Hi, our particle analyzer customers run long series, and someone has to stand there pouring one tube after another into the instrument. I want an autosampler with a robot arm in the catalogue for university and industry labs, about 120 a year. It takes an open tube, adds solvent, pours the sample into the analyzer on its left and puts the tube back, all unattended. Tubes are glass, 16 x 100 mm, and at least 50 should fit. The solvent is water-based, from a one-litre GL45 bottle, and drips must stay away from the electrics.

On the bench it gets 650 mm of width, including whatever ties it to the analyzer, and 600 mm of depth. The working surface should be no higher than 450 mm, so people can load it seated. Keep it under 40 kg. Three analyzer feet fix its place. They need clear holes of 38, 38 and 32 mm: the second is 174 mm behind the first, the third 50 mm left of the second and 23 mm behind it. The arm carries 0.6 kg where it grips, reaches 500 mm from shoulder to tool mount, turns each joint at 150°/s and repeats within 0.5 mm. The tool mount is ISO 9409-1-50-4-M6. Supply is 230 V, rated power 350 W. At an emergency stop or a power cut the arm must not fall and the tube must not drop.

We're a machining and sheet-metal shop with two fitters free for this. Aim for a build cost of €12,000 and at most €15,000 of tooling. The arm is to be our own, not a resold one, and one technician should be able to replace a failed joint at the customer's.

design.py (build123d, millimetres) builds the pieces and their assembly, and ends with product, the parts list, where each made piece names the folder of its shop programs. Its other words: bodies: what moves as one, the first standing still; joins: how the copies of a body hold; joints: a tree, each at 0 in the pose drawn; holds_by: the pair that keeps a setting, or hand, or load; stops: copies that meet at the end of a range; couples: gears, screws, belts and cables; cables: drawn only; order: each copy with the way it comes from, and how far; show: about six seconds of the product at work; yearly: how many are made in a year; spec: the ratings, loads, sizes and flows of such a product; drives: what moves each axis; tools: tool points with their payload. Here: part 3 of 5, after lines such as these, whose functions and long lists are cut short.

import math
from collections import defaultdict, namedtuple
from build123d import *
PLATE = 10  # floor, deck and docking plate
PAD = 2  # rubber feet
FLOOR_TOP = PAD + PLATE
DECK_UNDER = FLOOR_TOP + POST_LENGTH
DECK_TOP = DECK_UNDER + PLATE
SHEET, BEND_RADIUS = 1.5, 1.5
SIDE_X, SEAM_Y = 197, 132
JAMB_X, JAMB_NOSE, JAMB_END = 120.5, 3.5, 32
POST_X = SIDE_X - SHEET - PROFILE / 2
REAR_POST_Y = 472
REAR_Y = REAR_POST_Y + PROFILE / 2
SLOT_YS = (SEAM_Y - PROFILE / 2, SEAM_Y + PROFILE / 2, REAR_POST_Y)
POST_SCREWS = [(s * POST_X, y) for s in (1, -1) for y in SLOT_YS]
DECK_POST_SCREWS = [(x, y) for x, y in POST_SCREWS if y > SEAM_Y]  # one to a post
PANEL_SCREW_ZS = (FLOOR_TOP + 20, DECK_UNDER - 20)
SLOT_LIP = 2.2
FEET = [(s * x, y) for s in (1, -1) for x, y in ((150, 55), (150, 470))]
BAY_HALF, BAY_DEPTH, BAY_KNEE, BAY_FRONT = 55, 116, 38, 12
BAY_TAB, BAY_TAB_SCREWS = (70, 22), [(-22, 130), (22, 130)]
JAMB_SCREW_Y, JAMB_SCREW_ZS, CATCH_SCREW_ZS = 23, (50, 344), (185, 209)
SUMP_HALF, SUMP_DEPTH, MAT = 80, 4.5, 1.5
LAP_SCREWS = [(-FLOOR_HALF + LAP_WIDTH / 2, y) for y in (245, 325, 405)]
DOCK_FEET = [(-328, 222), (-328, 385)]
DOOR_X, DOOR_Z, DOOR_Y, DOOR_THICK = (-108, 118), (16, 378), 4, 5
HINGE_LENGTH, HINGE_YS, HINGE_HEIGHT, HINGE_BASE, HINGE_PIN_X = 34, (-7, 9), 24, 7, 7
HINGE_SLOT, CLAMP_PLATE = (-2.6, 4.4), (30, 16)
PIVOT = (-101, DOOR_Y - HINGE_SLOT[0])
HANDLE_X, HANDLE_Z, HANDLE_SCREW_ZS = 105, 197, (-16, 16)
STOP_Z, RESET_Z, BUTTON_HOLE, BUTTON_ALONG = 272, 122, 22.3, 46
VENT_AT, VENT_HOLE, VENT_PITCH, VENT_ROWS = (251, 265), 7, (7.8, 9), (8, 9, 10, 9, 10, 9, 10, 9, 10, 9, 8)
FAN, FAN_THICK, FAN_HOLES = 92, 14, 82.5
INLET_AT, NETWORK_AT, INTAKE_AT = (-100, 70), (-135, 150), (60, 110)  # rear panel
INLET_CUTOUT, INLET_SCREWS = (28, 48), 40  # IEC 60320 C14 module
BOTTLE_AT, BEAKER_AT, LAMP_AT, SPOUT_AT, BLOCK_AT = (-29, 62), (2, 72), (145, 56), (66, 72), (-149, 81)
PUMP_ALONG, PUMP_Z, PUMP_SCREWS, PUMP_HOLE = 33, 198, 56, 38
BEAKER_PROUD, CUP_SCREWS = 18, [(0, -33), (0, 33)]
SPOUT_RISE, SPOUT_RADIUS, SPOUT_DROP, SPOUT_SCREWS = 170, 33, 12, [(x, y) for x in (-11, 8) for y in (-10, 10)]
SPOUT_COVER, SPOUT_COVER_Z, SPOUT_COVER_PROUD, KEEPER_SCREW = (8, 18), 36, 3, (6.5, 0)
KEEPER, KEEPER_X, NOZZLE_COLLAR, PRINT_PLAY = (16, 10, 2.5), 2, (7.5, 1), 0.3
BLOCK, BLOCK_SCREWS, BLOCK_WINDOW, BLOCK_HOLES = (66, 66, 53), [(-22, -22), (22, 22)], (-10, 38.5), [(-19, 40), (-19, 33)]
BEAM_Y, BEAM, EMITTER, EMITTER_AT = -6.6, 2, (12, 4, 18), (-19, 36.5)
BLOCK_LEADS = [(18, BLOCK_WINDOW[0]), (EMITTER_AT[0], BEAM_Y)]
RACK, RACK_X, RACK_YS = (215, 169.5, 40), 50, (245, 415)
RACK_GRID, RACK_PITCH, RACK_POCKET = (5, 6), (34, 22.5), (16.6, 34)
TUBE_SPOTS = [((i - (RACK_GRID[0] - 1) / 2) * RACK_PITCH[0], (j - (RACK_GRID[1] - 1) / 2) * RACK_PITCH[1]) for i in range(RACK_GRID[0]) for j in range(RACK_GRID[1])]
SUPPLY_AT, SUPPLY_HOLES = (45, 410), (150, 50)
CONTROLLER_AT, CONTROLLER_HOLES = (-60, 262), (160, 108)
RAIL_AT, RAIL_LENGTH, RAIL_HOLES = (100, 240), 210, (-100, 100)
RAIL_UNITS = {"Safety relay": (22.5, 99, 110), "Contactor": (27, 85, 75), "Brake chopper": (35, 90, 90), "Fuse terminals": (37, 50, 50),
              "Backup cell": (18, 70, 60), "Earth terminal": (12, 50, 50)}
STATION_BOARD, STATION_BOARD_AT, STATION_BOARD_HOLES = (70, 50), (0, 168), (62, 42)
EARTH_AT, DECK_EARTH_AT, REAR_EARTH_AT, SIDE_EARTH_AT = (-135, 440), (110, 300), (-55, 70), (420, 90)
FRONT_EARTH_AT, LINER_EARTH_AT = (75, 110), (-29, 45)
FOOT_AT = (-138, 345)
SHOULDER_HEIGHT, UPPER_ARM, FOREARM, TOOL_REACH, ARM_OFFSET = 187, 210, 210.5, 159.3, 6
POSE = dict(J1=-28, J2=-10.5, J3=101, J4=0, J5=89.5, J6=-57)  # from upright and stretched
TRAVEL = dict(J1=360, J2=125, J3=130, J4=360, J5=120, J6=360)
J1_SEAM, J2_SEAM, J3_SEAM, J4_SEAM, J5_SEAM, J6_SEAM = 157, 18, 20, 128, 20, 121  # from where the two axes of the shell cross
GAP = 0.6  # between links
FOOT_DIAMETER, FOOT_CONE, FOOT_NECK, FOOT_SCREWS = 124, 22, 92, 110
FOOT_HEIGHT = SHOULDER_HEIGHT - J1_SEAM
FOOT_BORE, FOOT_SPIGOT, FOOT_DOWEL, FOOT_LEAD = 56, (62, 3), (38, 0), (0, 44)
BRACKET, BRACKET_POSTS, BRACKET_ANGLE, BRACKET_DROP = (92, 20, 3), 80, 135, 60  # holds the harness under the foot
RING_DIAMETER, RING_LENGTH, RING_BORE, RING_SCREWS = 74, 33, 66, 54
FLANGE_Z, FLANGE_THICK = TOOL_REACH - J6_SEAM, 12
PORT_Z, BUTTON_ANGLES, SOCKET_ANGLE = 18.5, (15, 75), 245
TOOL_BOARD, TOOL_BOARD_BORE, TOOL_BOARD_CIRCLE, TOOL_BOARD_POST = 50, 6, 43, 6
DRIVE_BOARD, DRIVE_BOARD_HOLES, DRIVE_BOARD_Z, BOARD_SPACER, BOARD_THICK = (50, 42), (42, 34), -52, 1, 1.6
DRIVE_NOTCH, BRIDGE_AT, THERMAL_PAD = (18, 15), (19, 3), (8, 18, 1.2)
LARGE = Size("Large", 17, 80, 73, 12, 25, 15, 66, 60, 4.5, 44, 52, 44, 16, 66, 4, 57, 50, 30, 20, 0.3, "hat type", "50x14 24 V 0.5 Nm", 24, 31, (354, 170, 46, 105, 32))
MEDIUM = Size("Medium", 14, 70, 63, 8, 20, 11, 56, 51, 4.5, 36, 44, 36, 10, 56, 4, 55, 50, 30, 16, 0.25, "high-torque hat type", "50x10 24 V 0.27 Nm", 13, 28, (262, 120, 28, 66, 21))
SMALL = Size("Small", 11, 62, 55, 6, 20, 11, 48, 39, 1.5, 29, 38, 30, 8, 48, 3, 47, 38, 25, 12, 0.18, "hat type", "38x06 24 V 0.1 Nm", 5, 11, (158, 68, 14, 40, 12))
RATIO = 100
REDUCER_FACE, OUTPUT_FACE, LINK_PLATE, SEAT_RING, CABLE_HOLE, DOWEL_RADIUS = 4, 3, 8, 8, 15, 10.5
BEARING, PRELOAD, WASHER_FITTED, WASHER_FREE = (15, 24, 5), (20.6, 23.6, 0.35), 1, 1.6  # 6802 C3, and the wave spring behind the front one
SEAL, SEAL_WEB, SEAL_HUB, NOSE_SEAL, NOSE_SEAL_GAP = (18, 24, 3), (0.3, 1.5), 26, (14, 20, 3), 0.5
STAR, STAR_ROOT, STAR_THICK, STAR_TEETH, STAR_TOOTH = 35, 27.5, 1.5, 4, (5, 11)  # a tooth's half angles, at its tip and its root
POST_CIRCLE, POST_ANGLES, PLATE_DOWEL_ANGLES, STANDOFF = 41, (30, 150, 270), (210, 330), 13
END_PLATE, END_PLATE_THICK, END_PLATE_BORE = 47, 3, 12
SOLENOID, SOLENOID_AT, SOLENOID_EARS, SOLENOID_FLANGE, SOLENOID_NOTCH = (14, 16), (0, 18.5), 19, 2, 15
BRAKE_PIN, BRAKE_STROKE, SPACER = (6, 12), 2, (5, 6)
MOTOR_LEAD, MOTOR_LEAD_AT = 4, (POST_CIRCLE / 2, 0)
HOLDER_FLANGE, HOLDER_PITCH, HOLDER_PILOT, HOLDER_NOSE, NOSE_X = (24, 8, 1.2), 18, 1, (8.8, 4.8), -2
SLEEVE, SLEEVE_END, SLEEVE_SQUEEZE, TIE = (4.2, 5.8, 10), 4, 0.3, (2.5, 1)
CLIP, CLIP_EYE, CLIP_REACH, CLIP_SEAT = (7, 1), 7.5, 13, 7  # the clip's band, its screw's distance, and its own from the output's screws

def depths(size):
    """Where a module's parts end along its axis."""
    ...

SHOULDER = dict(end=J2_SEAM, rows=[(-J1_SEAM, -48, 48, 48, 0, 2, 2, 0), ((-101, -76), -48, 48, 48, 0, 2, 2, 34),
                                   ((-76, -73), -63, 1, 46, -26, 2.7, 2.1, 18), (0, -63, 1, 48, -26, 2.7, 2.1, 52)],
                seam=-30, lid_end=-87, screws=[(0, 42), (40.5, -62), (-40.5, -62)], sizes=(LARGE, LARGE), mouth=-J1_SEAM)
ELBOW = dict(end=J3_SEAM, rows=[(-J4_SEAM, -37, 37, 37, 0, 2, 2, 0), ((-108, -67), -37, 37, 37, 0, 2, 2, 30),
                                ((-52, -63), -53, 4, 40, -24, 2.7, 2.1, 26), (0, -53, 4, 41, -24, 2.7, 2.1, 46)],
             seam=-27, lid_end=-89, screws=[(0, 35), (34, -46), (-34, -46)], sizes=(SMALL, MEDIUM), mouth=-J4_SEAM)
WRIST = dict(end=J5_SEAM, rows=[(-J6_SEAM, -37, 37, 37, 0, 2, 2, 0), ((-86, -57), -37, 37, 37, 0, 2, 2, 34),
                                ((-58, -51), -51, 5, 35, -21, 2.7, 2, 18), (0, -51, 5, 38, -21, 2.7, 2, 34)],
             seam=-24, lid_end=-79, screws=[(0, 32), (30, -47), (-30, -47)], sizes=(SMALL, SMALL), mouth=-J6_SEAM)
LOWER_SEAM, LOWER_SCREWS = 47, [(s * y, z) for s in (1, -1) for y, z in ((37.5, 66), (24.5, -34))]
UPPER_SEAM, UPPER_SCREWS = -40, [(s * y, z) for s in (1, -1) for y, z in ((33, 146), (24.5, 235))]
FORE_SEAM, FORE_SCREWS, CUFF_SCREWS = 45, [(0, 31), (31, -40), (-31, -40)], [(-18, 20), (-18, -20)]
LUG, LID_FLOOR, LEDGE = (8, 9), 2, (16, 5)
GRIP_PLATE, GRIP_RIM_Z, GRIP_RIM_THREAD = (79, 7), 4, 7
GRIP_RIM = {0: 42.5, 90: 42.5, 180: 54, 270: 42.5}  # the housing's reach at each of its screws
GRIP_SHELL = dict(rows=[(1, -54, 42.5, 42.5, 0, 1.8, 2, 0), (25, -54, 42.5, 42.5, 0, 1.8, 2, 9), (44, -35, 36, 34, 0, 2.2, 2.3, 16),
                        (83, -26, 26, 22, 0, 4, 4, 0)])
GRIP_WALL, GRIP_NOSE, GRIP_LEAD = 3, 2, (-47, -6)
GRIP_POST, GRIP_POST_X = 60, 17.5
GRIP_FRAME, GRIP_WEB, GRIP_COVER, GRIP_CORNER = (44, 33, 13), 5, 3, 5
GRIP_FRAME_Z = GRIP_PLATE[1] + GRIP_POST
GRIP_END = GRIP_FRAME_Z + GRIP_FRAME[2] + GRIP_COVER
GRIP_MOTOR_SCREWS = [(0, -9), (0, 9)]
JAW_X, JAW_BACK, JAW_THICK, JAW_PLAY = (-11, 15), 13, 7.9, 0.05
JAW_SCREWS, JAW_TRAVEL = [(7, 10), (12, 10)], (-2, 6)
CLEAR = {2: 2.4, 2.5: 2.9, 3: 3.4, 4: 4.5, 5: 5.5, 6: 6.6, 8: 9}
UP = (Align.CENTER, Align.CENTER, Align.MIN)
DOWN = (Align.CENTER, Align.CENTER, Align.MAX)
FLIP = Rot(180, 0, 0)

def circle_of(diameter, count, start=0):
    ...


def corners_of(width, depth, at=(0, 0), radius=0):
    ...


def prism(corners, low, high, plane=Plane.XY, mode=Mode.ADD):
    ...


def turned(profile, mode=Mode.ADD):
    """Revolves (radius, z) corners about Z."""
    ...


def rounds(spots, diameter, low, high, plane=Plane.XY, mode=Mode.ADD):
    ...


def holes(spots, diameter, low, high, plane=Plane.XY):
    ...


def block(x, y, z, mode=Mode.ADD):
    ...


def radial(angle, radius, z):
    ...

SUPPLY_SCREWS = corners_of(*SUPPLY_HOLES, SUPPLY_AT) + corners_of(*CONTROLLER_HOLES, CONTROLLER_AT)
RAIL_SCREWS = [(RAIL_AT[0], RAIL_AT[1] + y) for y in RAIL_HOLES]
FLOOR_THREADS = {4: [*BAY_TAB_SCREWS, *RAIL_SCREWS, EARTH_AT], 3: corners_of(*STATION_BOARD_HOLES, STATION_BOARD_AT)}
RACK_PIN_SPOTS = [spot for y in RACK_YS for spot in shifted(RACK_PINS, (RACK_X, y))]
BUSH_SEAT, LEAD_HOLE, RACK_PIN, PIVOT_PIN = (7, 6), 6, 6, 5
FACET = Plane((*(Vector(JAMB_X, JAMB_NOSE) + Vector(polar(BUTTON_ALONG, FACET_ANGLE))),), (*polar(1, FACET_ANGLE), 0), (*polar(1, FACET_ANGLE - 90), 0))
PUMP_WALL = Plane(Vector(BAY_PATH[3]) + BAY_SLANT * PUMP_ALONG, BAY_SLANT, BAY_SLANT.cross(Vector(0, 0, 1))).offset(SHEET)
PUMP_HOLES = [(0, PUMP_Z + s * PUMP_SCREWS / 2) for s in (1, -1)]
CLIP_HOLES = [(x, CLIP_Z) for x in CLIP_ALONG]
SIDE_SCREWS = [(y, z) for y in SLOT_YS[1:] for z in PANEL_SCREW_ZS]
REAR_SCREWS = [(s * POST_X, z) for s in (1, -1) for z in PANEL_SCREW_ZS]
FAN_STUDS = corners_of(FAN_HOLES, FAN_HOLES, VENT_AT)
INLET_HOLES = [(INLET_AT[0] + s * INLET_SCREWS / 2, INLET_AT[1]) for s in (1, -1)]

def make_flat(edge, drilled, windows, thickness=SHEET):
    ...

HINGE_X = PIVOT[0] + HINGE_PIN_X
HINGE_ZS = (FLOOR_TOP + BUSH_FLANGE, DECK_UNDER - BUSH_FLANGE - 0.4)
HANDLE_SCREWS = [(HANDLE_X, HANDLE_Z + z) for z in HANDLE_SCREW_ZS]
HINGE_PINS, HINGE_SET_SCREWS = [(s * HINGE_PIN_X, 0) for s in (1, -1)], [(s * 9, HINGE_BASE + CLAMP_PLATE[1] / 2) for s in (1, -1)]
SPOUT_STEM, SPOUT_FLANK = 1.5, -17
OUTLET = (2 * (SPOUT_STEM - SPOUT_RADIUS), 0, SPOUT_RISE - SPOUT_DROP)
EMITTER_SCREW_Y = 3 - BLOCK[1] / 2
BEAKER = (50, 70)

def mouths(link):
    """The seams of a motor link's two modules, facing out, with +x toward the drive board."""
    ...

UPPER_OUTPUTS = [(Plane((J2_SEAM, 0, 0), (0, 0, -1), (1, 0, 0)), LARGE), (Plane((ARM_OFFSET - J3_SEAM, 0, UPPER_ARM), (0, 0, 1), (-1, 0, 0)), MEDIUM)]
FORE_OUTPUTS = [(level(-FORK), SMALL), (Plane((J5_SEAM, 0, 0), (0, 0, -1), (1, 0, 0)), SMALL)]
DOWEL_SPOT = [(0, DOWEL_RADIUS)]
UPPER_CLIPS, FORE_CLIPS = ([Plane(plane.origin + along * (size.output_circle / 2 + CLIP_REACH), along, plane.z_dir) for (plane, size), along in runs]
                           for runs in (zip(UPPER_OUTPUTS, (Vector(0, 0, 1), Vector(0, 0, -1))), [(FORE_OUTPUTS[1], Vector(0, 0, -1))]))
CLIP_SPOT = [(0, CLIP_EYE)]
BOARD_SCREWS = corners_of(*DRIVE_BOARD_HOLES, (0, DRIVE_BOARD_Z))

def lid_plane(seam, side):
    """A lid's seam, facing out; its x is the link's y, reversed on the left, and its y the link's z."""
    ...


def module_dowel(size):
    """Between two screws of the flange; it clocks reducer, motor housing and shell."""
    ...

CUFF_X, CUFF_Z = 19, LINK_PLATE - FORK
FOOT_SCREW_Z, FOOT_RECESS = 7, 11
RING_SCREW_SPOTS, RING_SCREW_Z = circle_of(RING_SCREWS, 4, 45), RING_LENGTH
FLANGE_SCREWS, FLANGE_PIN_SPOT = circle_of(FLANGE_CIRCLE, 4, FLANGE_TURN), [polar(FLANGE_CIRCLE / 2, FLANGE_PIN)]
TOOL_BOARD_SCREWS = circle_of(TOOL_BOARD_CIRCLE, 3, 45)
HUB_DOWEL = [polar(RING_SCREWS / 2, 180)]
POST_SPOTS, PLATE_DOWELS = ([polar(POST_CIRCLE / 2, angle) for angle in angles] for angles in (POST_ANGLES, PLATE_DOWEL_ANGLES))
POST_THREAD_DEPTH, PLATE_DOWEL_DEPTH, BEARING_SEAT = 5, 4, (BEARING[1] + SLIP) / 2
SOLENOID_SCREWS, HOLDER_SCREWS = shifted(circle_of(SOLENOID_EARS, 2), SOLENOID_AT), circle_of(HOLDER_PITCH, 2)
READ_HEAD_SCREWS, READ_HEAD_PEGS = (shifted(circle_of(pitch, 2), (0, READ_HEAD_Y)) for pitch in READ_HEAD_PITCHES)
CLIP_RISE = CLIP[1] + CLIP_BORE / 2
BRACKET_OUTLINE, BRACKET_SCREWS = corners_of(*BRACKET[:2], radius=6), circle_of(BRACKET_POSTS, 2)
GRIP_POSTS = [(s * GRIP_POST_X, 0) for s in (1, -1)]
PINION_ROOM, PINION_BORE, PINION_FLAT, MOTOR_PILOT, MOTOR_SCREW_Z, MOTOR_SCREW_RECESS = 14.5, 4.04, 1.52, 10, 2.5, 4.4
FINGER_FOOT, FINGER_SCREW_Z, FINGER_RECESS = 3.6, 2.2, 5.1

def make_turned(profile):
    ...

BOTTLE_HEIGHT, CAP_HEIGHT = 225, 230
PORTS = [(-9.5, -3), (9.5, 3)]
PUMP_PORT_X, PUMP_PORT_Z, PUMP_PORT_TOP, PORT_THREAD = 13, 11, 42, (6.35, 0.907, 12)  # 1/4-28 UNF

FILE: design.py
def make_nozzle():
    """The hose is pushed over its barb. It then slides into the gooseneck as far as its collar, without turning."""
    body, collar, top = (LEAD_HOLE - PRINT_PLAY) / 2, NOZZLE_COLLAR[0] / 2, KEEPER[2]
    return make_turned([(0.8, -7), (1.6, -7), (2, 0), (2, top - NOZZLE_COLLAR[1]), (collar, top - NOZZLE_COLLAR[1]), (collar, top), (body, top), (body, SPOUT_DROP, -0.5),
                        (1.3, SPOUT_DROP), (1.3, SPOUT_DROP + 3), (1.6, SPOUT_DROP + 3), (1.2, SPOUT_DROP + 6), (0.8, SPOUT_DROP + 6)])


def make_grommet():
    return make_turned([(1.75, -6), (LEAD_HOLE / 2 - 0.03, -6), (LEAD_HOLE / 2 - 0.03, 0), (4, 0), (4, 1.5, -0.5), (1.75, 1.5)])


def make_stop_button():
    return make_turned([(0, -48), (10, -48), (10, -14), (11, -14), (11, 0), (14.5, 0), (14.5, 9), (11, 9), (11, 13), (15, 14), (15, 22, 2), (10, 26), (0, 27)])


def make_reset_button():
    return make_turned([(0, -40), (10, -40), (10, -14), (11, -14), (11, 0), (14.8, 0), (14.8, 9, -1.5), (12, 9), (12, 8), (11.6, 8), (11.6, 10, -0.5), (0, 10)])


def make_reset_legend():
    return make_flat([(-14, -14, 13.9), (14, -14, 13.9), (14, 35, 1.5), (-14, 35, 1.5)], {BUTTON_HOLE: [(0, 0)]}, [], 1)


def make_lamp_base():
    return make_turned([(0, -22), (15, -22), (15, 0), (25, 0), (25, 13), (0, 13)])


def make_lamp_dome():
    return make_turned([(23, 13), (25, 13), (25, 39, 24.5), (0, 39), (0, 37), (23, 37, 22.5)])


def make_tube_sensor():
    with BuildPart() as sensor:
        prism(corners_of(19, 12, radius=3), 0, 4)
        holes([(-6, 0)], 3, 0, 4)
    return sensor.part


def make_sensor_emitter():
    """Lies flat in the block's slit and shines from its edge."""
    with BuildPart() as emitter:
        prism(corners_of(EMITTER[0], EMITTER[2], EMITTER_AT, 1), 0, EMITTER[1])
        holes(BLOCK_HOLES, 2.5, 0, EMITTER[1])
    return emitter.part


def make_fan():
    with BuildPart() as fan:
        prism(corners_of(FAN, FAN, radius=5), 0, FAN_THICK)
        holes([(0, 0)], FAN - 3, 0, FAN_THICK)
        holes(corners_of(FAN_HOLES, FAN_HOLES), CLEAR[3], 0, FAN_THICK)
        rounds([(0, 0)], 34, 0, FAN_THICK - 1)
        with PolarLocations(0, 2):
            Box(FAN - 2, 4, 2, align=UP)
        with Locations((0, 0, 8)), PolarLocations(29, 7):
            Box(27, 16, 1.2, rotation=(30, 0, 0))
    return fan.part


def make_mains_inlet():
    with BuildPart() as inlet:
        prism(corners_of(48, 56, radius=6), 0, 3)
        prism(corners_of(INLET_CUTOUT[0] - 0.6, INLET_CUTOUT[1] - 0.6, radius=2), -30, 0)
        prism([(-12, -21), (12, -21), (12, -5, -4), (-12, -5, -4)], -14, 3, mode=Mode.SUBTRACT)
        block((-9, 9), (9, 21), (0, 6))
        holes([(s * INLET_SCREWS / 2, 0) for s in (1, -1)], CLEAR[3], 0, 3)
    return inlet.part


def make_network_socket():
    with BuildPart() as socket:
        turned([(0, -24), (10, -24), (10, 0), (13, 0), (13, 5, -1), (0, 5)])
        block((-6, 6), (-4, 4), (-9, 5), Mode.SUBTRACT)
    return socket.part


SUPPLY, CONTROLLER = (215, 115, 30), (180, 128, 47)


def make_power_supply():
    with BuildPart() as supply:
        Box(*SUPPLY, align=UP)
        block((-SUPPLY[0] / 2, 16 - SUPPLY[0] / 2), (-45, 45), (14, SUPPLY[2]), Mode.SUBTRACT)  # terminal strip
        holes([(50, 0)], 56, SUPPLY[2] - 2, SUPPLY[2])
        holes(corners_of(*SUPPLY_HOLES), 4, 0, 6)
    return supply.part


def make_arm_controller():
    with BuildPart() as controller:
        prism(corners_of(*CONTROLLER[:2], radius=6), 0, CONTROLLER[2])
        with Locations((0, 0, CONTROLLER[2])), GridLocations(12, 0, 11, 1):
            Box(6, 70, 3, align=DOWN, mode=Mode.SUBTRACT)
        holes(corners_of(*CONTROLLER_HOLES), 4, 0, 6)
    return controller.part


def make_din_rail():
    """EN 60715, 35 x 7.5."""
    with BuildPart() as rail:
        prism([(-17.5, 7.5), (-17.5, 6.5), (-13.5, 6.5), (-13.5, 0), (13.5, 0), (13.5, 6.5), (17.5, 6.5), (17.5, 7.5), (12.5, 7.5), (12.5, 1), (-12.5, 1), (-12.5, 7.5)],
              -RAIL_LENGTH / 2, RAIL_LENGTH / 2, Plane.XZ)
        holes([(0, y) for y in RAIL_HOLES], CLEAR[4], 0, 1)
    return rail.part


def make_rail_unit(width, length, height):
    """A housing with a shoulder for its terminals at each end, hooked on the rail."""
    half = length / 2
    with BuildPart() as unit:
        prism([(-half, 3), (-15, 3), (-15, 6.5), (-17.5, 6.5), (-17.5, 7.5), (17.5, 7.5), (17.5, 6.5), (15, 6.5), (15, 3), (half, 3), (half, height - 20),
               (half - 14, height - 20), (half - 14, height), (14 - half, height), (14 - half, height - 20), (-half, height - 20)], -width / 2, width / 2, Plane.XZ)
    return unit.part


def make_earth_lug():
    with BuildPart() as lug:
        rounds([(0, 0)], 8, 0, 0.8)
        block((0, 9), (-2, 2), (0, 0.8))
        block((7, 16), (-2, 2), (0, 4))
        holes([(0, 0)], 4.3, 0, 1)
    return lug.part

def make_ring_button():
    return make_turned([(0, -9), (6, -9), (6, 0), (7, 0), (7, 1.5, -0.6), (5, 1.5), (5, 1), (4.6, 1), (4.6, 2, -0.6), (0, 2)])


def make_tool_socket():
    return make_turned([(0, -9), (4, -9), (4, 0), (5, 0), (5, 1.5), (4, 1.5), (4, 5), (0, 5)])


PLUG_Z, PLUG_LENGTH = 11, 22


def make_tool_plug():
    """M8, angled; the lead leaves along -y."""
    with BuildPart() as plug:
        turned([(4, 1.5), (5, 1.5), (5, 7), (4.2, 7), (4.2, PLUG_Z + 4.5, 2), (0, PLUG_Z + 4.5), (0, 5), (4, 5)])
        rounds([(0, PLUG_Z)], 7.6, 0, PLUG_LENGTH, Plane.XZ)
    return plug.part


STANDARD = {"cap": "ISO4762", "button": "ISO7380", "pan": "ISO7045", "sunk": "ISO10642", "set": "ISO4026"}
# Every screw and nut in the arm and the gripper goes in with medium thread lock; M3 cap screws take 1.2 N m.
SCREWS = {
    "Lap screw": ("sunk", 4, 10), "Post screw": ("sunk", 8, 20), "Supply screw": ("sunk", 4, 14), "Floor screw": ("button", 4, 8),
    "Small button screw": ("button", 3, 6), "Panel screw": ("flanged", 6, 8), "Catch screw": ("button", 3, 16), "Inlet screw": ("button", 3, 8),
    "Hinge set screw": ("set", 4, 5), "Handle screw": ("button", 4, 12), "Cup screw": ("cap", 4, 12), "Deck screw": ("cap", 4, 16),
    "Foot screw": ("cap", 6, 16), "Module screw M3x25": ("cap", 3, 25), "Module screw M3x20": ("cap", 3, 20), "Output screw": ("cap", 3, 10),
    "Read head screw": ("pan", 2, 6), "Pan screw": ("pan", 2.5, 6), "Board screw": ("pan", 2.5, 8), "Lid screw": ("cap", 2, 6),
    "Flange screw": ("cap", 3, 30), "Gripper screw": ("sunk", 6, 16), "Motor screw": ("cap", 2, 6), "Cover screw": ("sunk", 3, 20),
    "Rim screw": ("button", 2.5, 6), "Lobe screw": ("button", 2.5, 20), "Finger screw": ("button", 2.5, 12), "Emitter screw": ("cap", 2.5, 25),
    "Keeper screw": ("button", 2.5, 6), "Spacer screw": ("cap", 2.5, 12), "Holder screw": ("pan", 2, 4), "Bracket screw": ("button", 3, 8),
}
STANDOFFS = {"Module standoff": (2.5, 4, STANDOFF, 4), "Tool standoff": (2.5, 4, TOOL_BOARD_POST, 4), "Station standoff": (3, 5.5, 8, 6), "Gripper post": (3, 5.5, GRIP_POST, 6),
             "Bracket post": (3, 5.5, BRACKET_DROP, 6)}


# ================================================================ where each copy goes, and in what order
PLACES, BODIES, JOINS, ORDER = defaultdict(list), defaultdict(list, frame=[]), [], []
HOME = Location()


def point(frame, *local):
    return [round(v, 3) for v in (frame * Pos(*local)).position]


def way(frame, *local):
    return [round(v, 5) for v in ((frame * Pos(*local)).position - frame.position).normalized()]


def spread(frame, spots, z=0, turn=HOME):
    return [frame * Pos(x, y, z) * turn for x, y in spots]


def copy_of(piece, body, at):
    PLACES[piece].append(at)
    BODIES[body].append(f"{piece}-{len(PLACES[piece])}")
    return BODIES[body][-1]


def put(steps, piece, body, places, side=(0, 0, 1), travel=70, **joins):
    """Places copies of a piece, each coming from that side of its own axes, and joins them: glue="Floor plate-1"."""
    names, by_way = [], defaultdict(list)
    for at in places if isinstance(places, list) else [places]:
        names.append(copy_of(piece, body, at))
        by_way[tuple(way(at, *side))].append(names[-1])
        JOINS.extend([names[-1], other, kind] for kind, other in joins.items())
    for origin, batch in by_way.items():
        steps.append({"put": batch, "from": list(origin), "travel": travel} if steps else {"put": batch})
    return names if isinstance(places, list) else names[0]


def put_unit(steps, parts, at, side=(0, 0, 1), travel=70):
    """The parts of one bought unit, as (piece, body), in one step."""
    names = [copy_of(piece, body, at) for piece, body in parts]
    steps.append({"put": names, "from": way(at, *side), "travel": travel})
    return names


def put_group(steps, name, members, origin, travel):
    steps += [{"group": name, "steps": members}, {"put": ["@" + name], "from": list(origin), "travel": travel} if steps else {"put": ["@" + name]}]


def copies(piece, shape):
    return [at * shape for at in PLACES[piece]]


BELOW = (0, 0, -1)
ON_FLOOR, ON_DECK, UNDER_DECK, UNDER_FLOOR = (Pos(0, 0, z) for z in (FLOOR_TOP, DECK_TOP, DECK_UNDER, PAD))
PUMP = Location(PUMP_WALL) * Pos(0, PUMP_Z)
REAR = Location(Plane((0, REAR_Y + SHEET, 0), (-1, 0, 0), (0, 1, 0)))
SIDES = {1: Location(Plane.YZ.offset(SIDE_X)), -1: Location(Plane((-SIDE_X, 0, 0), (0, -1, 0), (-1, 0, 0)))}
# Earth points, on the inner face of each plate and panel, with the lead along +x. The coat is masked there.
FLOOR_EARTH, DECK_EARTH = ON_FLOOR * Pos(*EARTH_AT) * Rot(0, 0, -90), UNDER_DECK * Pos(*DECK_EARTH_AT) * FLIP * Rot(0, 0, 180)
REAR_EARTH = REAR * Pos(-REAR_EARTH_AT[0], REAR_EARTH_AT[1], -SHEET) * FLIP
SIDE_EARTHS = {s: SIDES[s] * Pos(s * SIDE_EARTH_AT[0], SIDE_EARTH_AT[1], -SHEET) * FLIP * Rot(0, 0, 90 + 90 * s) for s in SIDES}
FRONT_EARTHS = {s: SIDES[s] * Pos(s * FRONT_EARTH_AT[0], FRONT_EARTH_AT[1], -SHEET) * FLIP * Rot(0, 0, 90) for s in SIDES}
LINER_EARTH = Location(Plane((LINER_EARTH_AT[0], BAY_DEPTH, LINER_EARTH_AT[1]), (1, 0, 0), (0, 1, 0)))


def mirrored(spots, side):
    return [(side * x, y) for x, y in spots]


def put_earth(steps, at, fastener, travel=70):
    for piece, z in (("Earth lug", 0), ("Toothed washer", 0.8), (fastener, 1.3)):
        put(steps, piece, "frame", at * Pos(0, 0, z), travel=travel)


def put_earth_stud(steps, at, panel, stud="Earth stud"):
    put(steps, stud, "frame", at * Pos(0, 0, -SHEET), BELOW, press=panel)
    put_earth(steps, at, "Earth nut")


# ---------------------------------------------------------------- floor, posts and electrics
floor = put(ORDER, "Floor plate", "frame", HOME)
dock = put(ORDER, "Docking plate", "frame", HOME, BELOW)
put(ORDER, "Lap screw", "frame", spread(UNDER_FLOOR, LAP_SCREWS, turn=FLIP))
put(ORDER, "Front post", "frame", spread(ON_FLOOR, [(s * POST_X, SEAM_Y) for s in (1, -1)]))
put(ORDER, "Rear post", "frame", spread(ON_FLOOR, [(s * POST_X, REAR_POST_Y) for s in (1, -1)]))
put(ORDER, "Post screw", "frame", spread(UNDER_FLOOR, POST_SCREWS, turn=FLIP))
FRONT_SCREWS = [(SLOT_YS[0], z) for z in PANEL_SCREW_ZS]
for z in PANEL_SCREW_ZS:
    seats = [at for s in SIDES for at in spread(SIDES[s], mirrored([(y, z) for y in SLOT_YS], s), -SHEET - SLOT_LIP)]
    put(ORDER, "Slot nut", "frame", seats + spread(REAR, [(s * POST_X, z) for s in (1, -1)], -SHEET - SLOT_LIP), (0, 1, 0), DECK_TOP + 20 - z)
put(ORDER, "Power supply", "frame", ON_FLOOR * Pos(*SUPPLY_AT), travel=400)
put(ORDER, "Arm controller", "frame", ON_FLOOR * Pos(*CONTROLLER_AT), travel=400)
put(ORDER, "Supply screw", "frame", spread(UNDER_FLOOR, SUPPLY_SCREWS, turn=FLIP))
put(ORDER, "Rubber foot", "frame", spread(UNDER_FLOOR, FEET), BELOW, glue=floor)
put(ORDER, "Rubber foot", "frame", spread(UNDER_FLOOR, DOCK_FEET), BELOW, glue=dock)
RAIL = ON_FLOOR * Pos(*RAIL_AT)
RAIL_ROW = ["Safety relay", "Contactor", "Contactor", "Brake chopper", "Fuse terminals", "Backup cell", "Earth terminal"]
RAIL_PITCHES = [RAIL_UNITS[piece][0] + 1 for piece in RAIL_ROW]
ON_RAIL = [(piece, RAIL * Pos(0, sum(RAIL_PITCHES[:k]) + (RAIL_PITCHES[k] - sum(RAIL_PITCHES)) / 2)) for k, piece in enumerate(RAIL_ROW)]
rail_steps = []
rail = put(rail_steps, "DIN rail", "frame", RAIL)
for piece, at in ON_RAIL:
    put(rail_steps, piece, "frame", at, (0, 1, 0), RAIL_LENGTH, clamp=rail)
put_group(ORDER, "rail", rail_steps, (0, 0, 1), 400)
put(ORDER, "Floor screw", "frame", spread(ON_FLOOR, RAIL_SCREWS, 1), travel=400)
put_earth(ORDER, FLOOR_EARTH, "Floor screw", 400)
STATION = ON_FLOOR * Pos(*STATION_BOARD_AT, 8)
put(ORDER, "Station standoff", "frame", spread(ON_FLOOR, FLOOR_THREADS[3]), travel=400)
put(ORDER, "Station board", "frame", STATION, travel=400)
put(ORDER, "Small button screw", "frame", spread(STATION, corners_of(*STATION_BOARD_HOLES), BOARD_THICK), travel=400)

# ---------------------------------------------------------------- solvent bay
mat = put(ORDER, "Drip mat", "frame", ON_FLOOR * Pos(0, 0, -SUMP_DEPTH), travel=400, rests=floor)
bay = []
liner = put(bay, "Bay liner", "frame", HOME)
put(bay, "Clinch nut", "frame", spread(Location(PUMP_WALL), PUMP_HOLES + CLIP_HOLES, -SHEET, FLIP), press=liner)
put_earth_stud(bay, LINER_EARTH, liner, "Pale earth stud")
pump, _, pump_rotor = put_unit(bay, [("Pump", "frame"), ("Pump head", "frame"), ("Pump rotor", "pump rotor")], PUMP, travel=90)
put(bay, "Small button screw", "frame", spread(Location(PUMP_WALL), PUMP_HOLES, 2))
put(bay, "Hose coupling", "frame", [PUMP * Pos(s * PUMP_PORT_X, PUMP_PORT_TOP, PUMP_PORT_Z) * Rot(-90, 0, 0) for s in (1, -1)], travel=140)
put(bay, "Hose clip", "frame", spread(Location(PUMP_WALL), CLIP_HOLES))
put(bay, "Small button screw", "frame", spread(Location(PUMP_WALL), CLIP_HOLES, 2))
put_group(ORDER, "bay", bay, (0, 0, 1), 400)
put(ORDER, "Floor screw", "frame", spread(ON_FLOOR, BAY_TAB_SCREWS, SHEET), travel=400)
for s, piece in ((1, "Right front panel"), (-1, "Left front panel")):
    front = []
    panel = put(front, piece, "frame", HOME)
    jamb = SIDES[s] * Pos(0, 0, JAMB_X - SIDE_X)
    put(front, "Clinch nut", "frame", spread(jamb, [(s * JAMB_SCREW_Y, z) for z in JAMB_SCREW_ZS + CATCH_SCREW_ZS * (s > 0)], SHEET), travel=8, press=panel)
    put_earth_stud(front, FRONT_EARTHS[s], panel, "Pale earth stud")
    if s > 0:
        STOP, RESET = (Location(FACET) * Pos(0, z) for z in (STOP_Z, RESET_Z))
        for button, legend, at in (("Stop button", "Stop legend", STOP), ("Reset button", "Reset legend", RESET)):
            put(front, legend, "frame", at)
            put(front, button, "frame", at * Pos(0, 0, 1))
            put(front, "Button nut", "frame", at * Pos(0, 0, -SHEET) * FLIP, travel=150)
    put_group(ORDER, piece.lower(), front, (s, 0, 0), 120)
    put(ORDER, "Panel screw", "frame", spread(SIDES[s], mirrored(FRONT_SCREWS, s)))
    put(ORDER, "Small button screw", "frame", spread(jamb, [(s * JAMB_SCREW_Y, z) for z in JAMB_SCREW_ZS], -SHEET, FLIP), travel=30)
catch = put(ORDER, "Magnet catch", "frame", HOME, (0, -1, 0))
put(ORDER, "Catch screw", "frame", spread(SIDES[1], [(JAMB_SCREW_Y, z) for z in CATCH_SCREW_ZS], JAMB_X - SIDE_X - SHEET - 10, FLIP), travel=30)
BOTTLE = ON_FLOOR * Pos(*BOTTLE_AT, MAT - SUMP_DEPTH)
flask = []
put(flask, "Bottle", "frame", BOTTLE, rests=mat)
cap = put(flask, "Bottle cap", "frame", BOTTLE)
put(flask, "Cap port", "frame", spread(BOTTLE, PORTS, CAP_HEIGHT + 2))
put_group(ORDER, "bottle", flask, (0, 0, 1), 400)

# ---------------------------------------------------------------- door
put(ORDER, "Pivot bush", "frame", ON_FLOOR * Pos(*PIVOT), travel=400, press=floor)
door = []
PANE_BACK = Location(Plane((0, DOOR_Y + DOOR_THICK, 0), (1, 0, 0), (0, -1, 0)))
put(door, "Door", "door", PANE_BACK)
for at in (Pos(HINGE_X, PIVOT[1], HINGE_ZS[0]), Pos(HINGE_X, PIVOT[1], HINGE_ZS[1]) * Rot(0, 180, 0)):
    hinge = put(door, "Door hinge", "door", at, BELOW)
    clamped = HINGE_SLOT[0] + DOOR_THICK + SHEET
    put(door, "Clamp plate", "door", at * Pos(0, clamped, HINGE_SET_SCREWS[0][1]) * Rot(90, 0, 0), (1, 0, 0), 40)
    put(door, "Hinge set screw", "door", [at * Pos(x, clamped + SCREWS["Hinge set screw"][2], z) * Rot(-90, 0, 0) for x, z in HINGE_SET_SCREWS])
    put(door, "Pivot pin", "door", Pos(*PIVOT, point(at, 0, 0, HINGE_BASE)[2]) * Location((0, 0, 0), at.orientation) * FLIP, press=hinge)
grip = []
HANDLE = Pos(HANDLE_X, DOOR_Y, HANDLE_Z)
handle = put(grip, "Door handle", "door", HANDLE)
put(grip, "Insert", "door", [HANDLE * Pos(0, 0, z) * Rot(-90, 0, 0) for z in HANDLE_SCREW_ZS], press=handle)
put_group(door, "handle", grip, (0, -1, 0), 40)
strike = put(door, "Strike plate", "door", PANE_BACK * Pos(0, 0, -SHEET), BELOW)
put(door, "Handle screw", "door", spread(PANE_BACK, HANDLE_SCREWS, -SHEET, FLIP))
ORDER += [{"group": "door", "steps": door}, {"put": ["@door"], "path": [[0, 0, 6], [0, -60, 0]]}]

# ---------------------------------------------------------------- deck
top = []
deck = put(top, "Deck plate", "frame", HOME)
put(top, "Pivot bush", "frame", UNDER_DECK * Pos(*PIVOT) * FLIP, press=deck)
put(top, "Rack pin", "frame", spread(UNDER_DECK, RACK_PIN_SPOTS), press=deck)
put(top, "Foot dowel", "frame", UNDER_DECK * Pos(*FOOT_AT) * Pos(*FOOT_DOWEL), press=deck)
cup = put(top, "Beaker cup", "frame", UNDER_DECK * Pos(*BEAKER_AT), BELOW)
put(top, "Cup screw", "frame", spread(UNDER_DECK * Pos(*BEAKER_AT), CUP_SCREWS, -4, FLIP))
put_earth(top, DECK_EARTH, "Floor screw")
LAMP, SPOUT, HOLDER, FOOT = (ON_DECK * Pos(*at) for at in (LAMP_AT, SPOUT_AT, BLOCK_AT, FOOT_AT))
put(top, "Grommet", "frame", spread(HOLDER, BLOCK_LEADS, -PLATE, FLIP) + spread(FOOT, [FOOT_LEAD], -PLATE, FLIP), glue=deck)
put_unit(top, [("Lamp base", "frame"), ("Lamp dome", "frame")], LAMP)
put(top, "Lamp nut", "frame", LAMP * Pos(0, 0, -PLATE) * FLIP)
spout = []
neck = put(spout, "Gooseneck", "frame", SPOUT)
put(spout, "Insert", "frame", spread(SPOUT, SPOUT_SCREWS, turn=FLIP), press=neck)
NOZZLE = SPOUT * Pos(*OUTLET)
put(spout, "Small insert", "frame", NOZZLE * Pos(*KEEPER_SCREW, KEEPER[2]) * FLIP, travel=30, press=neck)
put(spout, "Gooseneck cover", "frame", SPOUT * Location(Plane((SPOUT_FLANK, 0, SPOUT_COVER_Z), (0, -1, 0), (-1, 0, 0))), travel=20, glue=neck)
put(spout, "Nozzle", "frame", NOZZLE, BELOW, 30)
put(spout, "Nozzle keeper", "frame", NOZZLE, BELOW, 30)
put(spout, "Keeper screw", "frame", NOZZLE * Pos(*KEEPER_SCREW) * FLIP, travel=30)
put_group(top, "gooseneck", spout, (0, 0, 1), 60)
put(top, "Deck screw", "frame", spread(SPOUT, SPOUT_SCREWS, -PLATE, FLIP))
station = []
holder = put(station, "Regrip block", "frame", HOLDER)
put(station, "Insert", "frame", spread(HOLDER, BLOCK_SCREWS, turn=FLIP), press=holder)
SENSOR = HOLDER * Location(Plane.YZ.offset(15)) * Pos(*BLOCK_WINDOW)
put(station, "Tube sensor", "frame", SENSOR)
put(station, "Sensor screw", "frame", SENSOR * Pos(-6, 0, 4))
BLOCK_FRONT = HOLDER * Location(Plane.XZ)
put(station, "Sensor emitter", "frame", BLOCK_FRONT * Pos(0, 0, -BEAM_Y - EMITTER[1] / 2), (-1, 0, 0), 30)
put(station, "Emitter screw", "frame", spread(BLOCK_FRONT, BLOCK_HOLES[:1], -EMITTER_SCREW_Y))
put_group(top, "block", station, (0, 0, 1), 60)
put(top, "Deck screw", "frame", spread(HOLDER, BLOCK_SCREWS, -PLATE, FLIP))
base = []
put(top, "Foot O-ring", "frame", FOOT * Pos(0, 0, 0.4))
foot = put(base, "Arm foot", "frame", FOOT)
put(base, "Lamp strip", "frame", FOOT * Pos(0, 0, FOOT_CONE + 1), glue=foot)
put(base, "Lamp ring", "frame", FOOT * Pos(0, 0, FOOT_CONE), glue=foot)  # with clear silicone, which lets the acrylic grow
put_group(top, "foot", base, (0, 0, 1), 40)
put(top, "Foot screw", "frame", spread(FOOT, circle_of(FOOT_SCREWS, 4, 45), FOOT_SCREW_Z))
put_group(ORDER, "deck", top, (0, 0, 1), 100)
put(ORDER, "Post screw", "frame", spread(ON_DECK, DECK_POST_SCREWS))

# ---------------------------------------------------------------- arm
AT_SHOULDER = FOOT * Rot(0, 0, POSE["J1"]) * Pos(0, 0, SHOULDER_HEIGHT)
AT_UPPER = AT_SHOULDER * Rot(POSE["J2"], 0, 0)
AT_ELBOW = AT_UPPER * Pos(ARM_OFFSET, 0, UPPER_ARM) * Rot(POSE["J3"], 0, 0) * Rot(0, 180, 0)
AT_FORE = AT_ELBOW * Pos(0, 0, -FOREARM) * Rot(0, 180, 0) * Rot(0, 0, POSE["J4"])
AT_WRIST = AT_FORE * Rot(POSE["J5"] - 180, 0, 0)
AT_TOOL = AT_WRIST * Pos(0, 0, -J6_SEAM) * FLIP * Rot(0, 0, POSE["J6"])
AT_GRIPPER = AT_TOOL * Pos(0, 0, FLANGE_Z)

# seat: the module's seam on the link that holds it; out: the same seam on the link at its output; inward: that link is the nearer to the foot.
Joint = namedtuple("Joint", "size holder seat driven out inward axis")
AXES = {
    "J1": Joint(LARGE, "shoulder", AT_SHOULDER * Location(mouths(SHOULDER)[0]), "frame", FOOT * Pos(0, 0, FOOT_HEIGHT) * Rot(0, 180, 0), True, way(FOOT, 0, 0, 1)),
    "J2": Joint(LARGE, "shoulder", AT_SHOULDER * Location(mouths(SHOULDER)[1]), "upper arm", AT_UPPER * Location(UPPER_OUTPUTS[0][0]), False, way(AT_UPPER, 1, 0, 0)),
    "J3": Joint(MEDIUM, "elbow", AT_ELBOW * Location(mouths(ELBOW)[1]), "upper arm", AT_UPPER * Location(UPPER_OUTPUTS[1][0]), True, way(AT_UPPER, 1, 0, 0)),
    "J4": Joint(SMALL, "elbow", AT_ELBOW * Location(mouths(ELBOW)[0]), "forearm", AT_FORE * Location(FORE_OUTPUTS[0][0]), False, way(AT_FORE, 0, 0, 1)),
    "J5": Joint(SMALL, "wrist", AT_WRIST * Location(mouths(WRIST)[1]), "forearm", AT_FORE * Location(FORE_OUTPUTS[1][0]), True, way(AT_FORE, 1, 0, 0)),
    "J6": Joint(SMALL, "wrist", AT_WRIST * Location(mouths(WRIST)[0]), "tool", AT_TOOL, False, way(AT_TOOL, 0, 0, 1)),
}
HINGES, BRAKES, COUPLES, DRIVES, HOLDERS = [], [], [], [], {}
SECOND_MODULES = ("J2", "J3", "J5")  # their end plates lie under a lid


def put_holder(steps, name, body, at):
    HOLDERS[name] = put(steps, "Harness holder", body, at, travel=30), body, at
    put(steps, "Holder screw", body, spread(at, HOLDER_SCREWS, HOLDER_FLANGE[2]), travel=30)


def put_tie(steps, name):
    """Once the cores are threaded: the sleeve is slid along them into its holder, and the tie drawn to 50 N."""
    holder, body, at = HOLDERS[name]
    sleeve, tie = put(steps, "Harness sleeve", body, at * Pos(0, 0, SLEEVE_END - SLEEVE[2] / 2), travel=30), copy_of("Cable tie", body, at)
    steps.append({"put": [tie], "in_place": "tied"})
    JOINS.extend([[tie, sleeve, "tie"], [tie, holder, "tie"]])


def put_clip(steps, name, body, at):
    """The other end of a joint's twist, in the link at its output."""
    loop, seat = [], at * Pos(0, 0, LINK_PLATE + SPACER[1])
    put(steps, "Spacer", body, spread(at, CLIP_SPOT, LINK_PLATE))
    clip = put(loop, "Harness clip", body, seat)
    put(loop, "Harness sleeve", body, seat * Pos(0, 0, CLIP_RISE) * Rot(0, 90, 0), travel=20, clamp=clip)
    put_group(steps, f"{name} clip", loop, way(at, 0, 0, 1), 70)
    put(steps, "Spacer screw", body, spread(seat, CLIP_SPOT, 2 * CLIP[1]))


def put_module(steps, name):
    """Builds a joint's module on the bench, and screws it into its shell from the mouth. Bearings, brake hub and wave generator are pressed on
    the shaft against its other end, all before the reducer covers its nose; the outer rings slide in, so no force goes through the balls."""
    size, holder, seat, driven, out, inward, axis = AXES[name]
    d, kind, spins, slips, front = depths(size), size.name, f"{name} rotor", f"{name} star", way(seat, 0, 0, 1)
    module, spindle, wall, clutch, end = [], [], [], [], []
    back, plate = seat * Pos(0, 0, d.back), seat * Pos(0, 0, d.plate)
    housing = put(module, f"{kind} motor housing", holder, seat)
    put(module, "Module dowel", holder, spread(seat, module_dowel(size), d.reducer - 7), press=housing)
    put(module, "Plate dowel", holder, spread(back, PLATE_DOWELS, PLATE_DOWEL_DEPTH, FLIP), press=housing)
    stator = put(module, f"{kind} stator", holder, seat, glue=housing)
    put(module, "Lead sleeve", holder, back * Pos(*MOTOR_LEAD_AT), BELOW, 30, glue=housing)
    shaft = put(spindle, f"{kind} rotor shaft", spins, seat)
    rotor = put(spindle, f"{kind} rotor", spins, seat, BELOW, glue=shaft)
    rings = put_unit(spindle, [("Bearing outer ring", holder), ("Bearing inner ring", spins)], back * Pos(0, 0, 1), BELOW)
    put_group(module, f"{name} spindle", spindle, front, 70)
    put(module, "Brake hub", spins, back, BELOW, press=shaft)
    star = put(clutch, "Brake star", slips, seat * Pos(0, 0, d.star))
    linings = put(clutch, "Brake lining", slips, [seat * Pos(0, 0, d.star + STAR_THICK), seat * Pos(0, 0, d.star) * FLIP], glue=star)
    put_group(module, f"{name} clutch", clutch, way(seat, *BELOW), 40)
    washer = put(module, "Pressure washer", spins, seat * Pos(0, 0, d.washer), BELOW)
    put(module, f"{kind} wave washer", spins, seat * Pos(0, 0, d.nut), BELOW)
    put(module, "Brake nut", spins, seat * Pos(0, 0, d.nut) * FLIP)
    seal_plate = put(wall, "Small seal plate" if size is SMALL else "Large seal plate", holder, seat * Pos(0, 0, d.gear), glue=housing)
    put(wall, "Shaft seal", holder, seat * Pos(0, 0, d.gear - 1 - SEAL[2]), BELOW, press=seal_plate)
    put_group(module, f"{name} seal", wall, front, 40)
    wave = put(module, f"{kind} wave generator", spins, seat, press=shaft)
    front_rings = put_unit(module, [("Bearing outer ring", driven), ("Bearing inner ring", spins)], seat * Pos(0, 0, d.bearing))
    put(module, "Preload spring", driven, seat * Pos(0, 0, d.bearing + BEARING[2]))
    put(module, f"{kind} O-ring", holder, seat * Pos(0, 0, d.reducer + 0.4))
    reducer, output = copy_of(f"{kind} reducer", holder, seat), copy_of(f"{kind} reducer output", driven, out)
    gear = [{"put": [reducer, output]}]
    put(gear, "Nose seal", driven, out * Pos(0, 0, d.nose + NOSE_SEAL_GAP) * FLIP, press=output)
    put_group(module, f"{name} gear", gear, front, 50)
    JOINS.extend([[rings[0], housing, "glue"], [rings[1], shaft, "press"], [front_rings[1], shaft, "press"]])
    put(module, f"{kind} cable tube", driven, out, travel=90, press=output)
    put(module, "Encoder ring", spins, seat * Pos(0, 0, d.tail), BELOW, glue=shaft)
    put(module, "Spacer", holder, spread(back, SOLENOID_SCREWS, turn=FLIP))
    brake = put_unit(module, [("Brake solenoid", holder), ("Brake pin", f"{name} brake")], back * Pos(*SOLENOID_AT), BELOW)
    put(module, "Spacer screw", holder, spread(back, SOLENOID_SCREWS, -SPACER[1] - SOLENOID_FLANGE, FLIP))
    put(module, "Module standoff", holder, spread(back, POST_SPOTS, turn=FLIP))
    put(end, "End plate", holder, plate * Pos(0, 0, -END_PLATE_THICK))
    put(end, "Encoder read head", holder, plate)
    put(end, "Read head screw", holder, spread(plate, READ_HEAD_SCREWS, -END_PLATE_THICK, FLIP))
    put_group(module, f"{name} end plate", end, way(seat, *BELOW), 30)
    put(module, "Pan screw", holder, spread(plate, POST_SPOTS, -END_PLATE_THICK, FLIP))
    stator_side, rotor_side = (frame * Pos(0, 0, d.plate - END_PLATE_THICK) * FLIP for frame in (seat, out))
    if driven == "tool":
        module.append({"put": [copy_of("Slip ring", holder, stator_side), copy_of("Slip ring rotor", driven, rotor_side)], "from": way(seat, *BELOW), "travel": 30})
        put(module, "Holder screw", holder, spread(stator_side, HOLDER_SCREWS, HOLDER_FLANGE[2]), travel=30)
    else:
        put_holder(module, name, holder, stator_side)
        if name not in SECOND_MODULES:
            put_tie(module, name)
    put(module, "Output dowel", driven, out * Pos(*DOWEL_SPOT[0], OUTPUT_FACE - 3), press=output)
    put_group(steps, f"{name} module", module, front, 110)
    put(steps, f"Module screw M3x{size.screw_length}", holder, spread(seat, circle_of(size.circle, size.screws), -REDUCER_FACE))
    on, moves = (driven, holder) if inward else (holder, driven)
    HINGES.append({"name": name, "type": "hinge", "on": on, "moves": moves, "at": point(seat, 0, 0, 0), "axis": axis, "range": [-TRAVEL[name] - POSE[name], TRAVEL[name] - POSE[name]]})
    HINGES.append({"name": spins, "type": "hinge", "on": holder, "moves": spins, "at": point(seat, 0, 0, d.stator), "axis": axis})
    BRAKES.append({"name": slips, "type": "hinge", "on": spins, "moves": slips, "at": point(seat, 0, 0, d.star), "axis": axis, "holds_by": [washer, linings[1]]})
    BRAKES.append({"name": f"{name} brake", "type": "slide", "on": holder, "moves": f"{name} brake", "at": point(back, *SOLENOID_AT, -SPACER[1]), "axis": front,
                   "range": [0, BRAKE_STROKE], "holds_by": brake})
    COUPLES.append({"follows": spins, "drive": name, "ratio": RATIO if inward else -RATIO, "between": [wave, output], "unit": True})
    DRIVES.append({"joint": name, "by": [stator, rotor], "rated": size.rated, "peak": size.peak, "speed": 180, "brake": True})


def put_lid(steps, piece, body, frame, plane, screws):
    put(steps, piece, body, frame, tuple(plane.z_dir), 45)
    put(steps, "Lid screw", body, spread(frame * Location(plane), screws, LID_FLOOR), travel=50)


def put_motor_link(title, link, frame, joints):
    """A shell with its two modules and their drive board."""
    steps, body, plane = [], title.lower(), lid_plane(link["seam"], -1)
    shell = put(steps, f"{title} shell", body, frame)
    for name in joints:
        put_module(steps, name)
    seam = frame * Location(plane)
    put(steps, "Thermal pad", body, spread(seam, [(s * (LEDGE[0] + THERMAL_PAD[0] / 2), DRIVE_BOARD_Z + BRIDGE_AT[1]) for s in (1, -1)]), glue=shell)
    put(steps, "Board spacer", body, spread(seam, BOARD_SCREWS), glue=shell)
    put(steps, "Drive board", body, seam * Pos(0, DRIVE_BOARD_Z, BOARD_SPACER))
    put(steps, "Board screw", body, spread(seam, BOARD_SCREWS, BOARD_SPACER + BOARD_THICK))
    return steps


def close_motor_link(steps, title, link, frame, joint):
    """Once the link is joined and its second module's cores are through."""
    put_tie(steps, joint)
    put_lid(steps, f"{title} lid", title.lower(), frame, lid_plane(link["seam"], -1), link["screws"])


def output_screws(name):
    joint = AXES[name]
    return spread(joint.out, circle_of(joint.size.output_circle, joint.size.output_screws), LINK_PLATE)


def put_output_screws(steps, name):
    put(steps, "Output screw", AXES[name].driven, output_screws(name), travel=110)


arm = []
put_group(arm, "shoulder", put_motor_link("Shoulder", SHOULDER, AT_SHOULDER, ("J1", "J2")), (0, 0, 1), 40)
put(arm, "Upper arm shell", "upper arm", AT_UPPER, (1, 0, 0), 130)
put_output_screws(arm, "J2")
close_motor_link(arm, "Shoulder", SHOULDER, AT_SHOULDER, "J2")
put_clip(arm, "J2", "upper arm", AT_UPPER * Location(UPPER_CLIPS[0]))
put_lid(arm, "Upper arm lower lid", "upper arm", AT_UPPER, lid_plane(LOWER_SEAM, 1), LOWER_SCREWS)
put_group(arm, "elbow", put_motor_link("Elbow", ELBOW, AT_ELBOW, ("J3", "J4")), way(AT_UPPER, 1, 0, 0), 130)
put_output_screws(arm, "J3")
put_clip(arm, "J3", "upper arm", AT_UPPER * Location(UPPER_CLIPS[1]))
close_motor_link(arm, "Elbow", ELBOW, AT_ELBOW, "J3")

put_lid(arm, "Upper arm upper lid", "upper arm", AT_UPPER, lid_plane(UPPER_SEAM, -1), UPPER_SCREWS)
put(arm, "Forearm shell", "forearm", AT_FORE)
put_output_screws(arm, "J4")
put(arm, "Forearm cuff lid", "forearm", AT_FORE, travel=130)
put(arm, "Lid screw", "forearm", spread(AT_FORE, CUFF_SCREWS, CUFF_Z + LID_FLOOR), travel=130)
put_group(arm, "wrist", put_motor_link("Wrist", WRIST, AT_WRIST, ("J5", "J6")), way(AT_FORE, -1, 0, 0), 110)
put_output_screws(arm, "J5")
put_clip(arm, "J5", "forearm", AT_FORE * Location(FORE_CLIPS[0]))
close_motor_link(arm, "Wrist", WRIST, AT_WRIST, "J5")
put_lid(arm, "Forearm lid", "forearm", AT_FORE, lid_plane(FORE_SEAM, 1), FORE_SCREWS)

centre = []
hub = put(centre, "Tool hub", "tool", AT_TOOL)
put(centre, "Hub dowel", "tool", spread(AT_TOOL, HUB_DOWEL, GAP), press=hub)
put_group(arm, "tool hub", centre, way(AT_TOOL, 0, 0, 1), 50)
put_output_screws(arm, "J6")
TOOL_BOARD_AT = AT_TOOL * Pos(0, 0, LINK_PLATE + TOOL_BOARD_POST)
put(arm, "Tool standoff", "tool", spread(AT_TOOL, TOOL_BOARD_SCREWS, LINK_PLATE))
put(arm, "Tool board", "tool", TOOL_BOARD_AT)
put(arm, "Pan screw", "tool", spread(TOOL_BOARD_AT, TOOL_BOARD_SCREWS, BOARD_THICK))
ring = []
flange = put(ring, "Tool flange", "tool", AT_TOOL)
RING_BUTTONS, SOCKET = [AT_TOOL * Location(radial(angle, RING_DIAMETER / 2, PORT_Z)) for angle in BUTTON_ANGLES], AT_TOOL * Location(radial(SOCKET_ANGLE, RING_DIAMETER / 2, PORT_Z))
put(ring, "Ring button", "tool", RING_BUTTONS)
socket = put(ring, "Tool socket", "tool", SOCKET)
put(ring, "Flange dowel", "tool", AT_GRIPPER * Pos(*FLANGE_PIN_SPOT[0], -6), press=flange)
put_group(arm, "tool flange", ring, way(AT_TOOL, 0, 0, 1), 50)
put(arm, "Flange screw", "tool", spread(AT_TOOL, RING_SCREW_SPOTS, RING_SCREW_Z))

# ---------------------------------------------------------------- gripper
put(arm, "Gripper plate", "tool", AT_GRIPPER)
put(arm, "Gripper screw", "tool", spread(AT_GRIPPER, FLANGE_SCREWS, GRIP_PLATE[1]))
put(arm, "Gripper post", "tool", spread(AT_GRIPPER, GRIP_POSTS, GRIP_PLATE[1]))
AT_FRAME, AT_COVER, HALF_TURN = AT_GRIPPER * Pos(0, 0, GRIP_FRAME_Z), AT_GRIPPER * Pos(0, 0, GRIP_END), Rot(0, 0, 180)
works = []
put(works, "Gripper frame", "tool", AT_FRAME)
grip_motor, grip_shaft = put_unit(works, [("Gripper motor", "tool"), ("Gripper motor shaft", "pinion")], AT_FRAME, BELOW)
put(works, "Motor screw", "tool", spread(AT_FRAME, GRIP_MOTOR_SCREWS, MOTOR_SCREW_Z))
pinion = put(works, "Gripper pinion", "pinion", AT_FRAME * Pos(0, 0, GRIP_WEB + 0.5), glue=grip_shaft)
JAWS = {"jaw 1": HOME, "jaw 2": HALF_TURN}
racks = [put(works, "Jaw rack", jaw, AT_FRAME * turn * Pos(0, 0, GRIP_WEB + JAW_PLAY)) for jaw, turn in JAWS.items()]
put_group(arm, "gripper works", works, way(AT_TOOL, 0, 0, 1), 80)
cover = put(arm, "Gripper cover", "tool", AT_COVER * Pos(0, 0, -GRIP_COVER))
put(arm, "Cover screw", "tool", spread(AT_COVER, GRIP_POSTS))
hood = []
housing = put(hood, "Gripper housing", "tool", AT_GRIPPER)
put(hood, "Grommet", "tool", AT_GRIPPER * Pos(*GRIP_LEAD, GRIP_SHELL["rows"][0][0]) * FLIP, glue=housing)
put_group(arm, "gripper housing", hood, way(AT_TOOL, 0, 0, 1), 100)
for angle, rim in GRIP_RIM.items():
    put(arm, "Lobe screw" if angle == 180 else "Rim screw", "tool", AT_GRIPPER * Location(radial(angle, rim - 0.4, GRIP_RIM_Z)), travel=30)
fingers = []
for jaw, turn in JAWS.items():
    fingers.append(put(arm, "Finger", jaw, AT_COVER * turn))
    for at in spread(AT_COVER * turn, JAW_SCREWS, FINGER_SCREW_Z):
        put(arm, "Finger screw", jaw, at)
put(arm, "Tool plug", "tool", SOCKET * HALF_TURN, travel=30)
put_group(ORDER, "arm", arm, (0, 0, 1), 280)
# The arm is screwed to its foot from below, through the deck, while the cabinet is still open at the side.
ORDER.append({"put": [copy_of("Output screw", "frame", at) for at in output_screws("J1")], "path": [[0, 0, -80], [-120, 0, 0]]})
UNDER_FOOT = UNDER_DECK * Pos(*FOOT_AT) * Rot(0, 0, BRACKET_ANGLE) * FLIP
FOOT_HOLDER, strap = UNDER_FOOT * Pos(0, 0, BRACKET_DROP + BRACKET[2]), []
put(ORDER, "Bracket post", "frame", spread(UNDER_FOOT, BRACKET_SCREWS), travel=40)
put(strap, "Harness bracket", "frame", UNDER_FOOT * Pos(0, 0, BRACKET_DROP))
put_holder(strap, "foot", "frame", FOOT_HOLDER)
put_group(ORDER, "bracket", strap, BELOW, 40)
put(ORDER, "Bracket screw", "frame", spread(FOOT_HOLDER, BRACKET_SCREWS), travel=40)
put_tie(ORDER, "foot")

# ---------------------------------------------------------------- side and rear panels
plain = []
put_earth_stud(plain, SIDE_EARTHS[-1], put(plain, "Left panel", "frame", Location(Plane.YZ.offset(-SIDE_X))))
put_group(ORDER, "left panel", plain, (-1, 0, 0), 60)
cooled = []
panel = put(cooled, "Right panel", "frame", SIDES[1] * Pos(0, 0, -SHEET))
put(cooled, "Stud", "frame", spread(SIDES[1], FAN_STUDS, turn=FLIP), BELOW, press=panel)
put_earth_stud(cooled, SIDE_EARTHS[1], panel)
BLOWER = SIDES[1] * Pos(*VENT_AT, -SHEET) * FLIP
put(cooled, "Fan", "frame", BLOWER)
put(cooled, "Nut", "frame", spread(SIDES[1], FAN_STUDS, -SHEET - FAN_THICK, FLIP))
put_group(ORDER, "right panel", cooled, (1, 0, 0), 60)
for s in SIDES:
    put(ORDER, "Panel screw", "frame", spread(SIDES[s], mirrored(SIDE_SCREWS, s)))
back = []
panel = put(back, "Rear panel", "frame", Location(Plane((0, REAR_Y + SHEET, 0), (1, 0, 0), (0, -1, 0))))
INLET, NETWORK = spread(REAR, mirrored([INLET_AT, NETWORK_AT], -1))
put(back, "Clinch nut", "frame", spread(REAR, mirrored(INLET_HOLES, -1), -SHEET, FLIP), press=panel)
put(back, "Mains inlet", "frame", INLET)
put(back, "Inlet screw", "frame", spread(REAR, mirrored(INLET_HOLES, -1), 3))
put_earth_stud(back, REAR_EARTH, panel)
put(back, "Network socket", "frame", NETWORK)
put(back, "Socket nut", "frame", NETWORK * Pos(0, 0, -SHEET) * FLIP)
put_group(ORDER, "rear panel", back, (0, 1, 0), 70)
put(ORDER, "Panel screw", "frame", spread(REAR, REAR_SCREWS))

# ---------------------------------------------------------------- glassware
put(ORDER, "Beaker", "frame", ON_DECK * Pos(*BEAKER_AT, BEAKER_PROUD - BEAKER[1]), travel=80, rests=cup)
for y in RACK_YS:
    rack = put(ORDER, "Tube rack", "frame", ON_DECK * Pos(RACK_X, y), travel=60, rests=deck)
    put(ORDER, "Sample tube", "frame", spread(ON_DECK * Pos(RACK_X, y), TUBE_SPOTS, RACK[2] - RACK_POCKET[1]), rests=rack)


# ================================================================ cables and hoses
def cable(diameter, finish, *stations):
    """Each station is (body, frame, point, direction) in that frame."""
    return {"d": diameter, "finish": finish, "through": [[body, point(frame, *at), way(frame, *heading)] for body, frame, at, heading in stations]}


def wires(diameter, colours, *stations):
    """Single cores, side by side along the y of their frames."""
    shifts = [Pos(0, (k - (len(colours) - 1) / 2) * diameter) for k in range(len(colours))]
    return [cable(diameter, f"{colour} PVC", *((body, frame * shift, at, heading) for body, frame, at, heading in stations)) for colour, shift in zip(colours, shifts)]


def on(body, frame, *pairs):
    return [(body, frame, at, heading) for at, heading in pairs]


X, Y, Z, NX, NY, NZ = (1, 0, 0), (0, 1, 0), (0, 0, 1), (-1, 0, 0), (0, -1, 0), (0, 0, -1)
PHASES, PAIR, SIGNALS = ("yellow", "green", "blue"), ("red", "black"), ("grey", "white")
AWG20, AWG26, BEND = 1.45, 0.9, 3.1  # over the FEP of fine-stranded cores of 0.52 and 0.13 mm2; the least bend, in diameters
NOTCH_Z, NANO_FIT, GH = -61, 14, 7.3  # where leads pass the drive board, and the heights of mated plugs
# A plug's cores, its height, their places in a tube or sleeve, and their place across the board's notch.
# In the harness the four thick cores lie round a thin one, with the other thin ones in their gaps.
Lead = namedtuple("Lead", "plug diameter colours height spots notch")
POWER = Lead("power", AWG20, ("red", "black") * 2, NANO_FIT, circle_of(AWG20 + AWG26, 4, 225), 0)
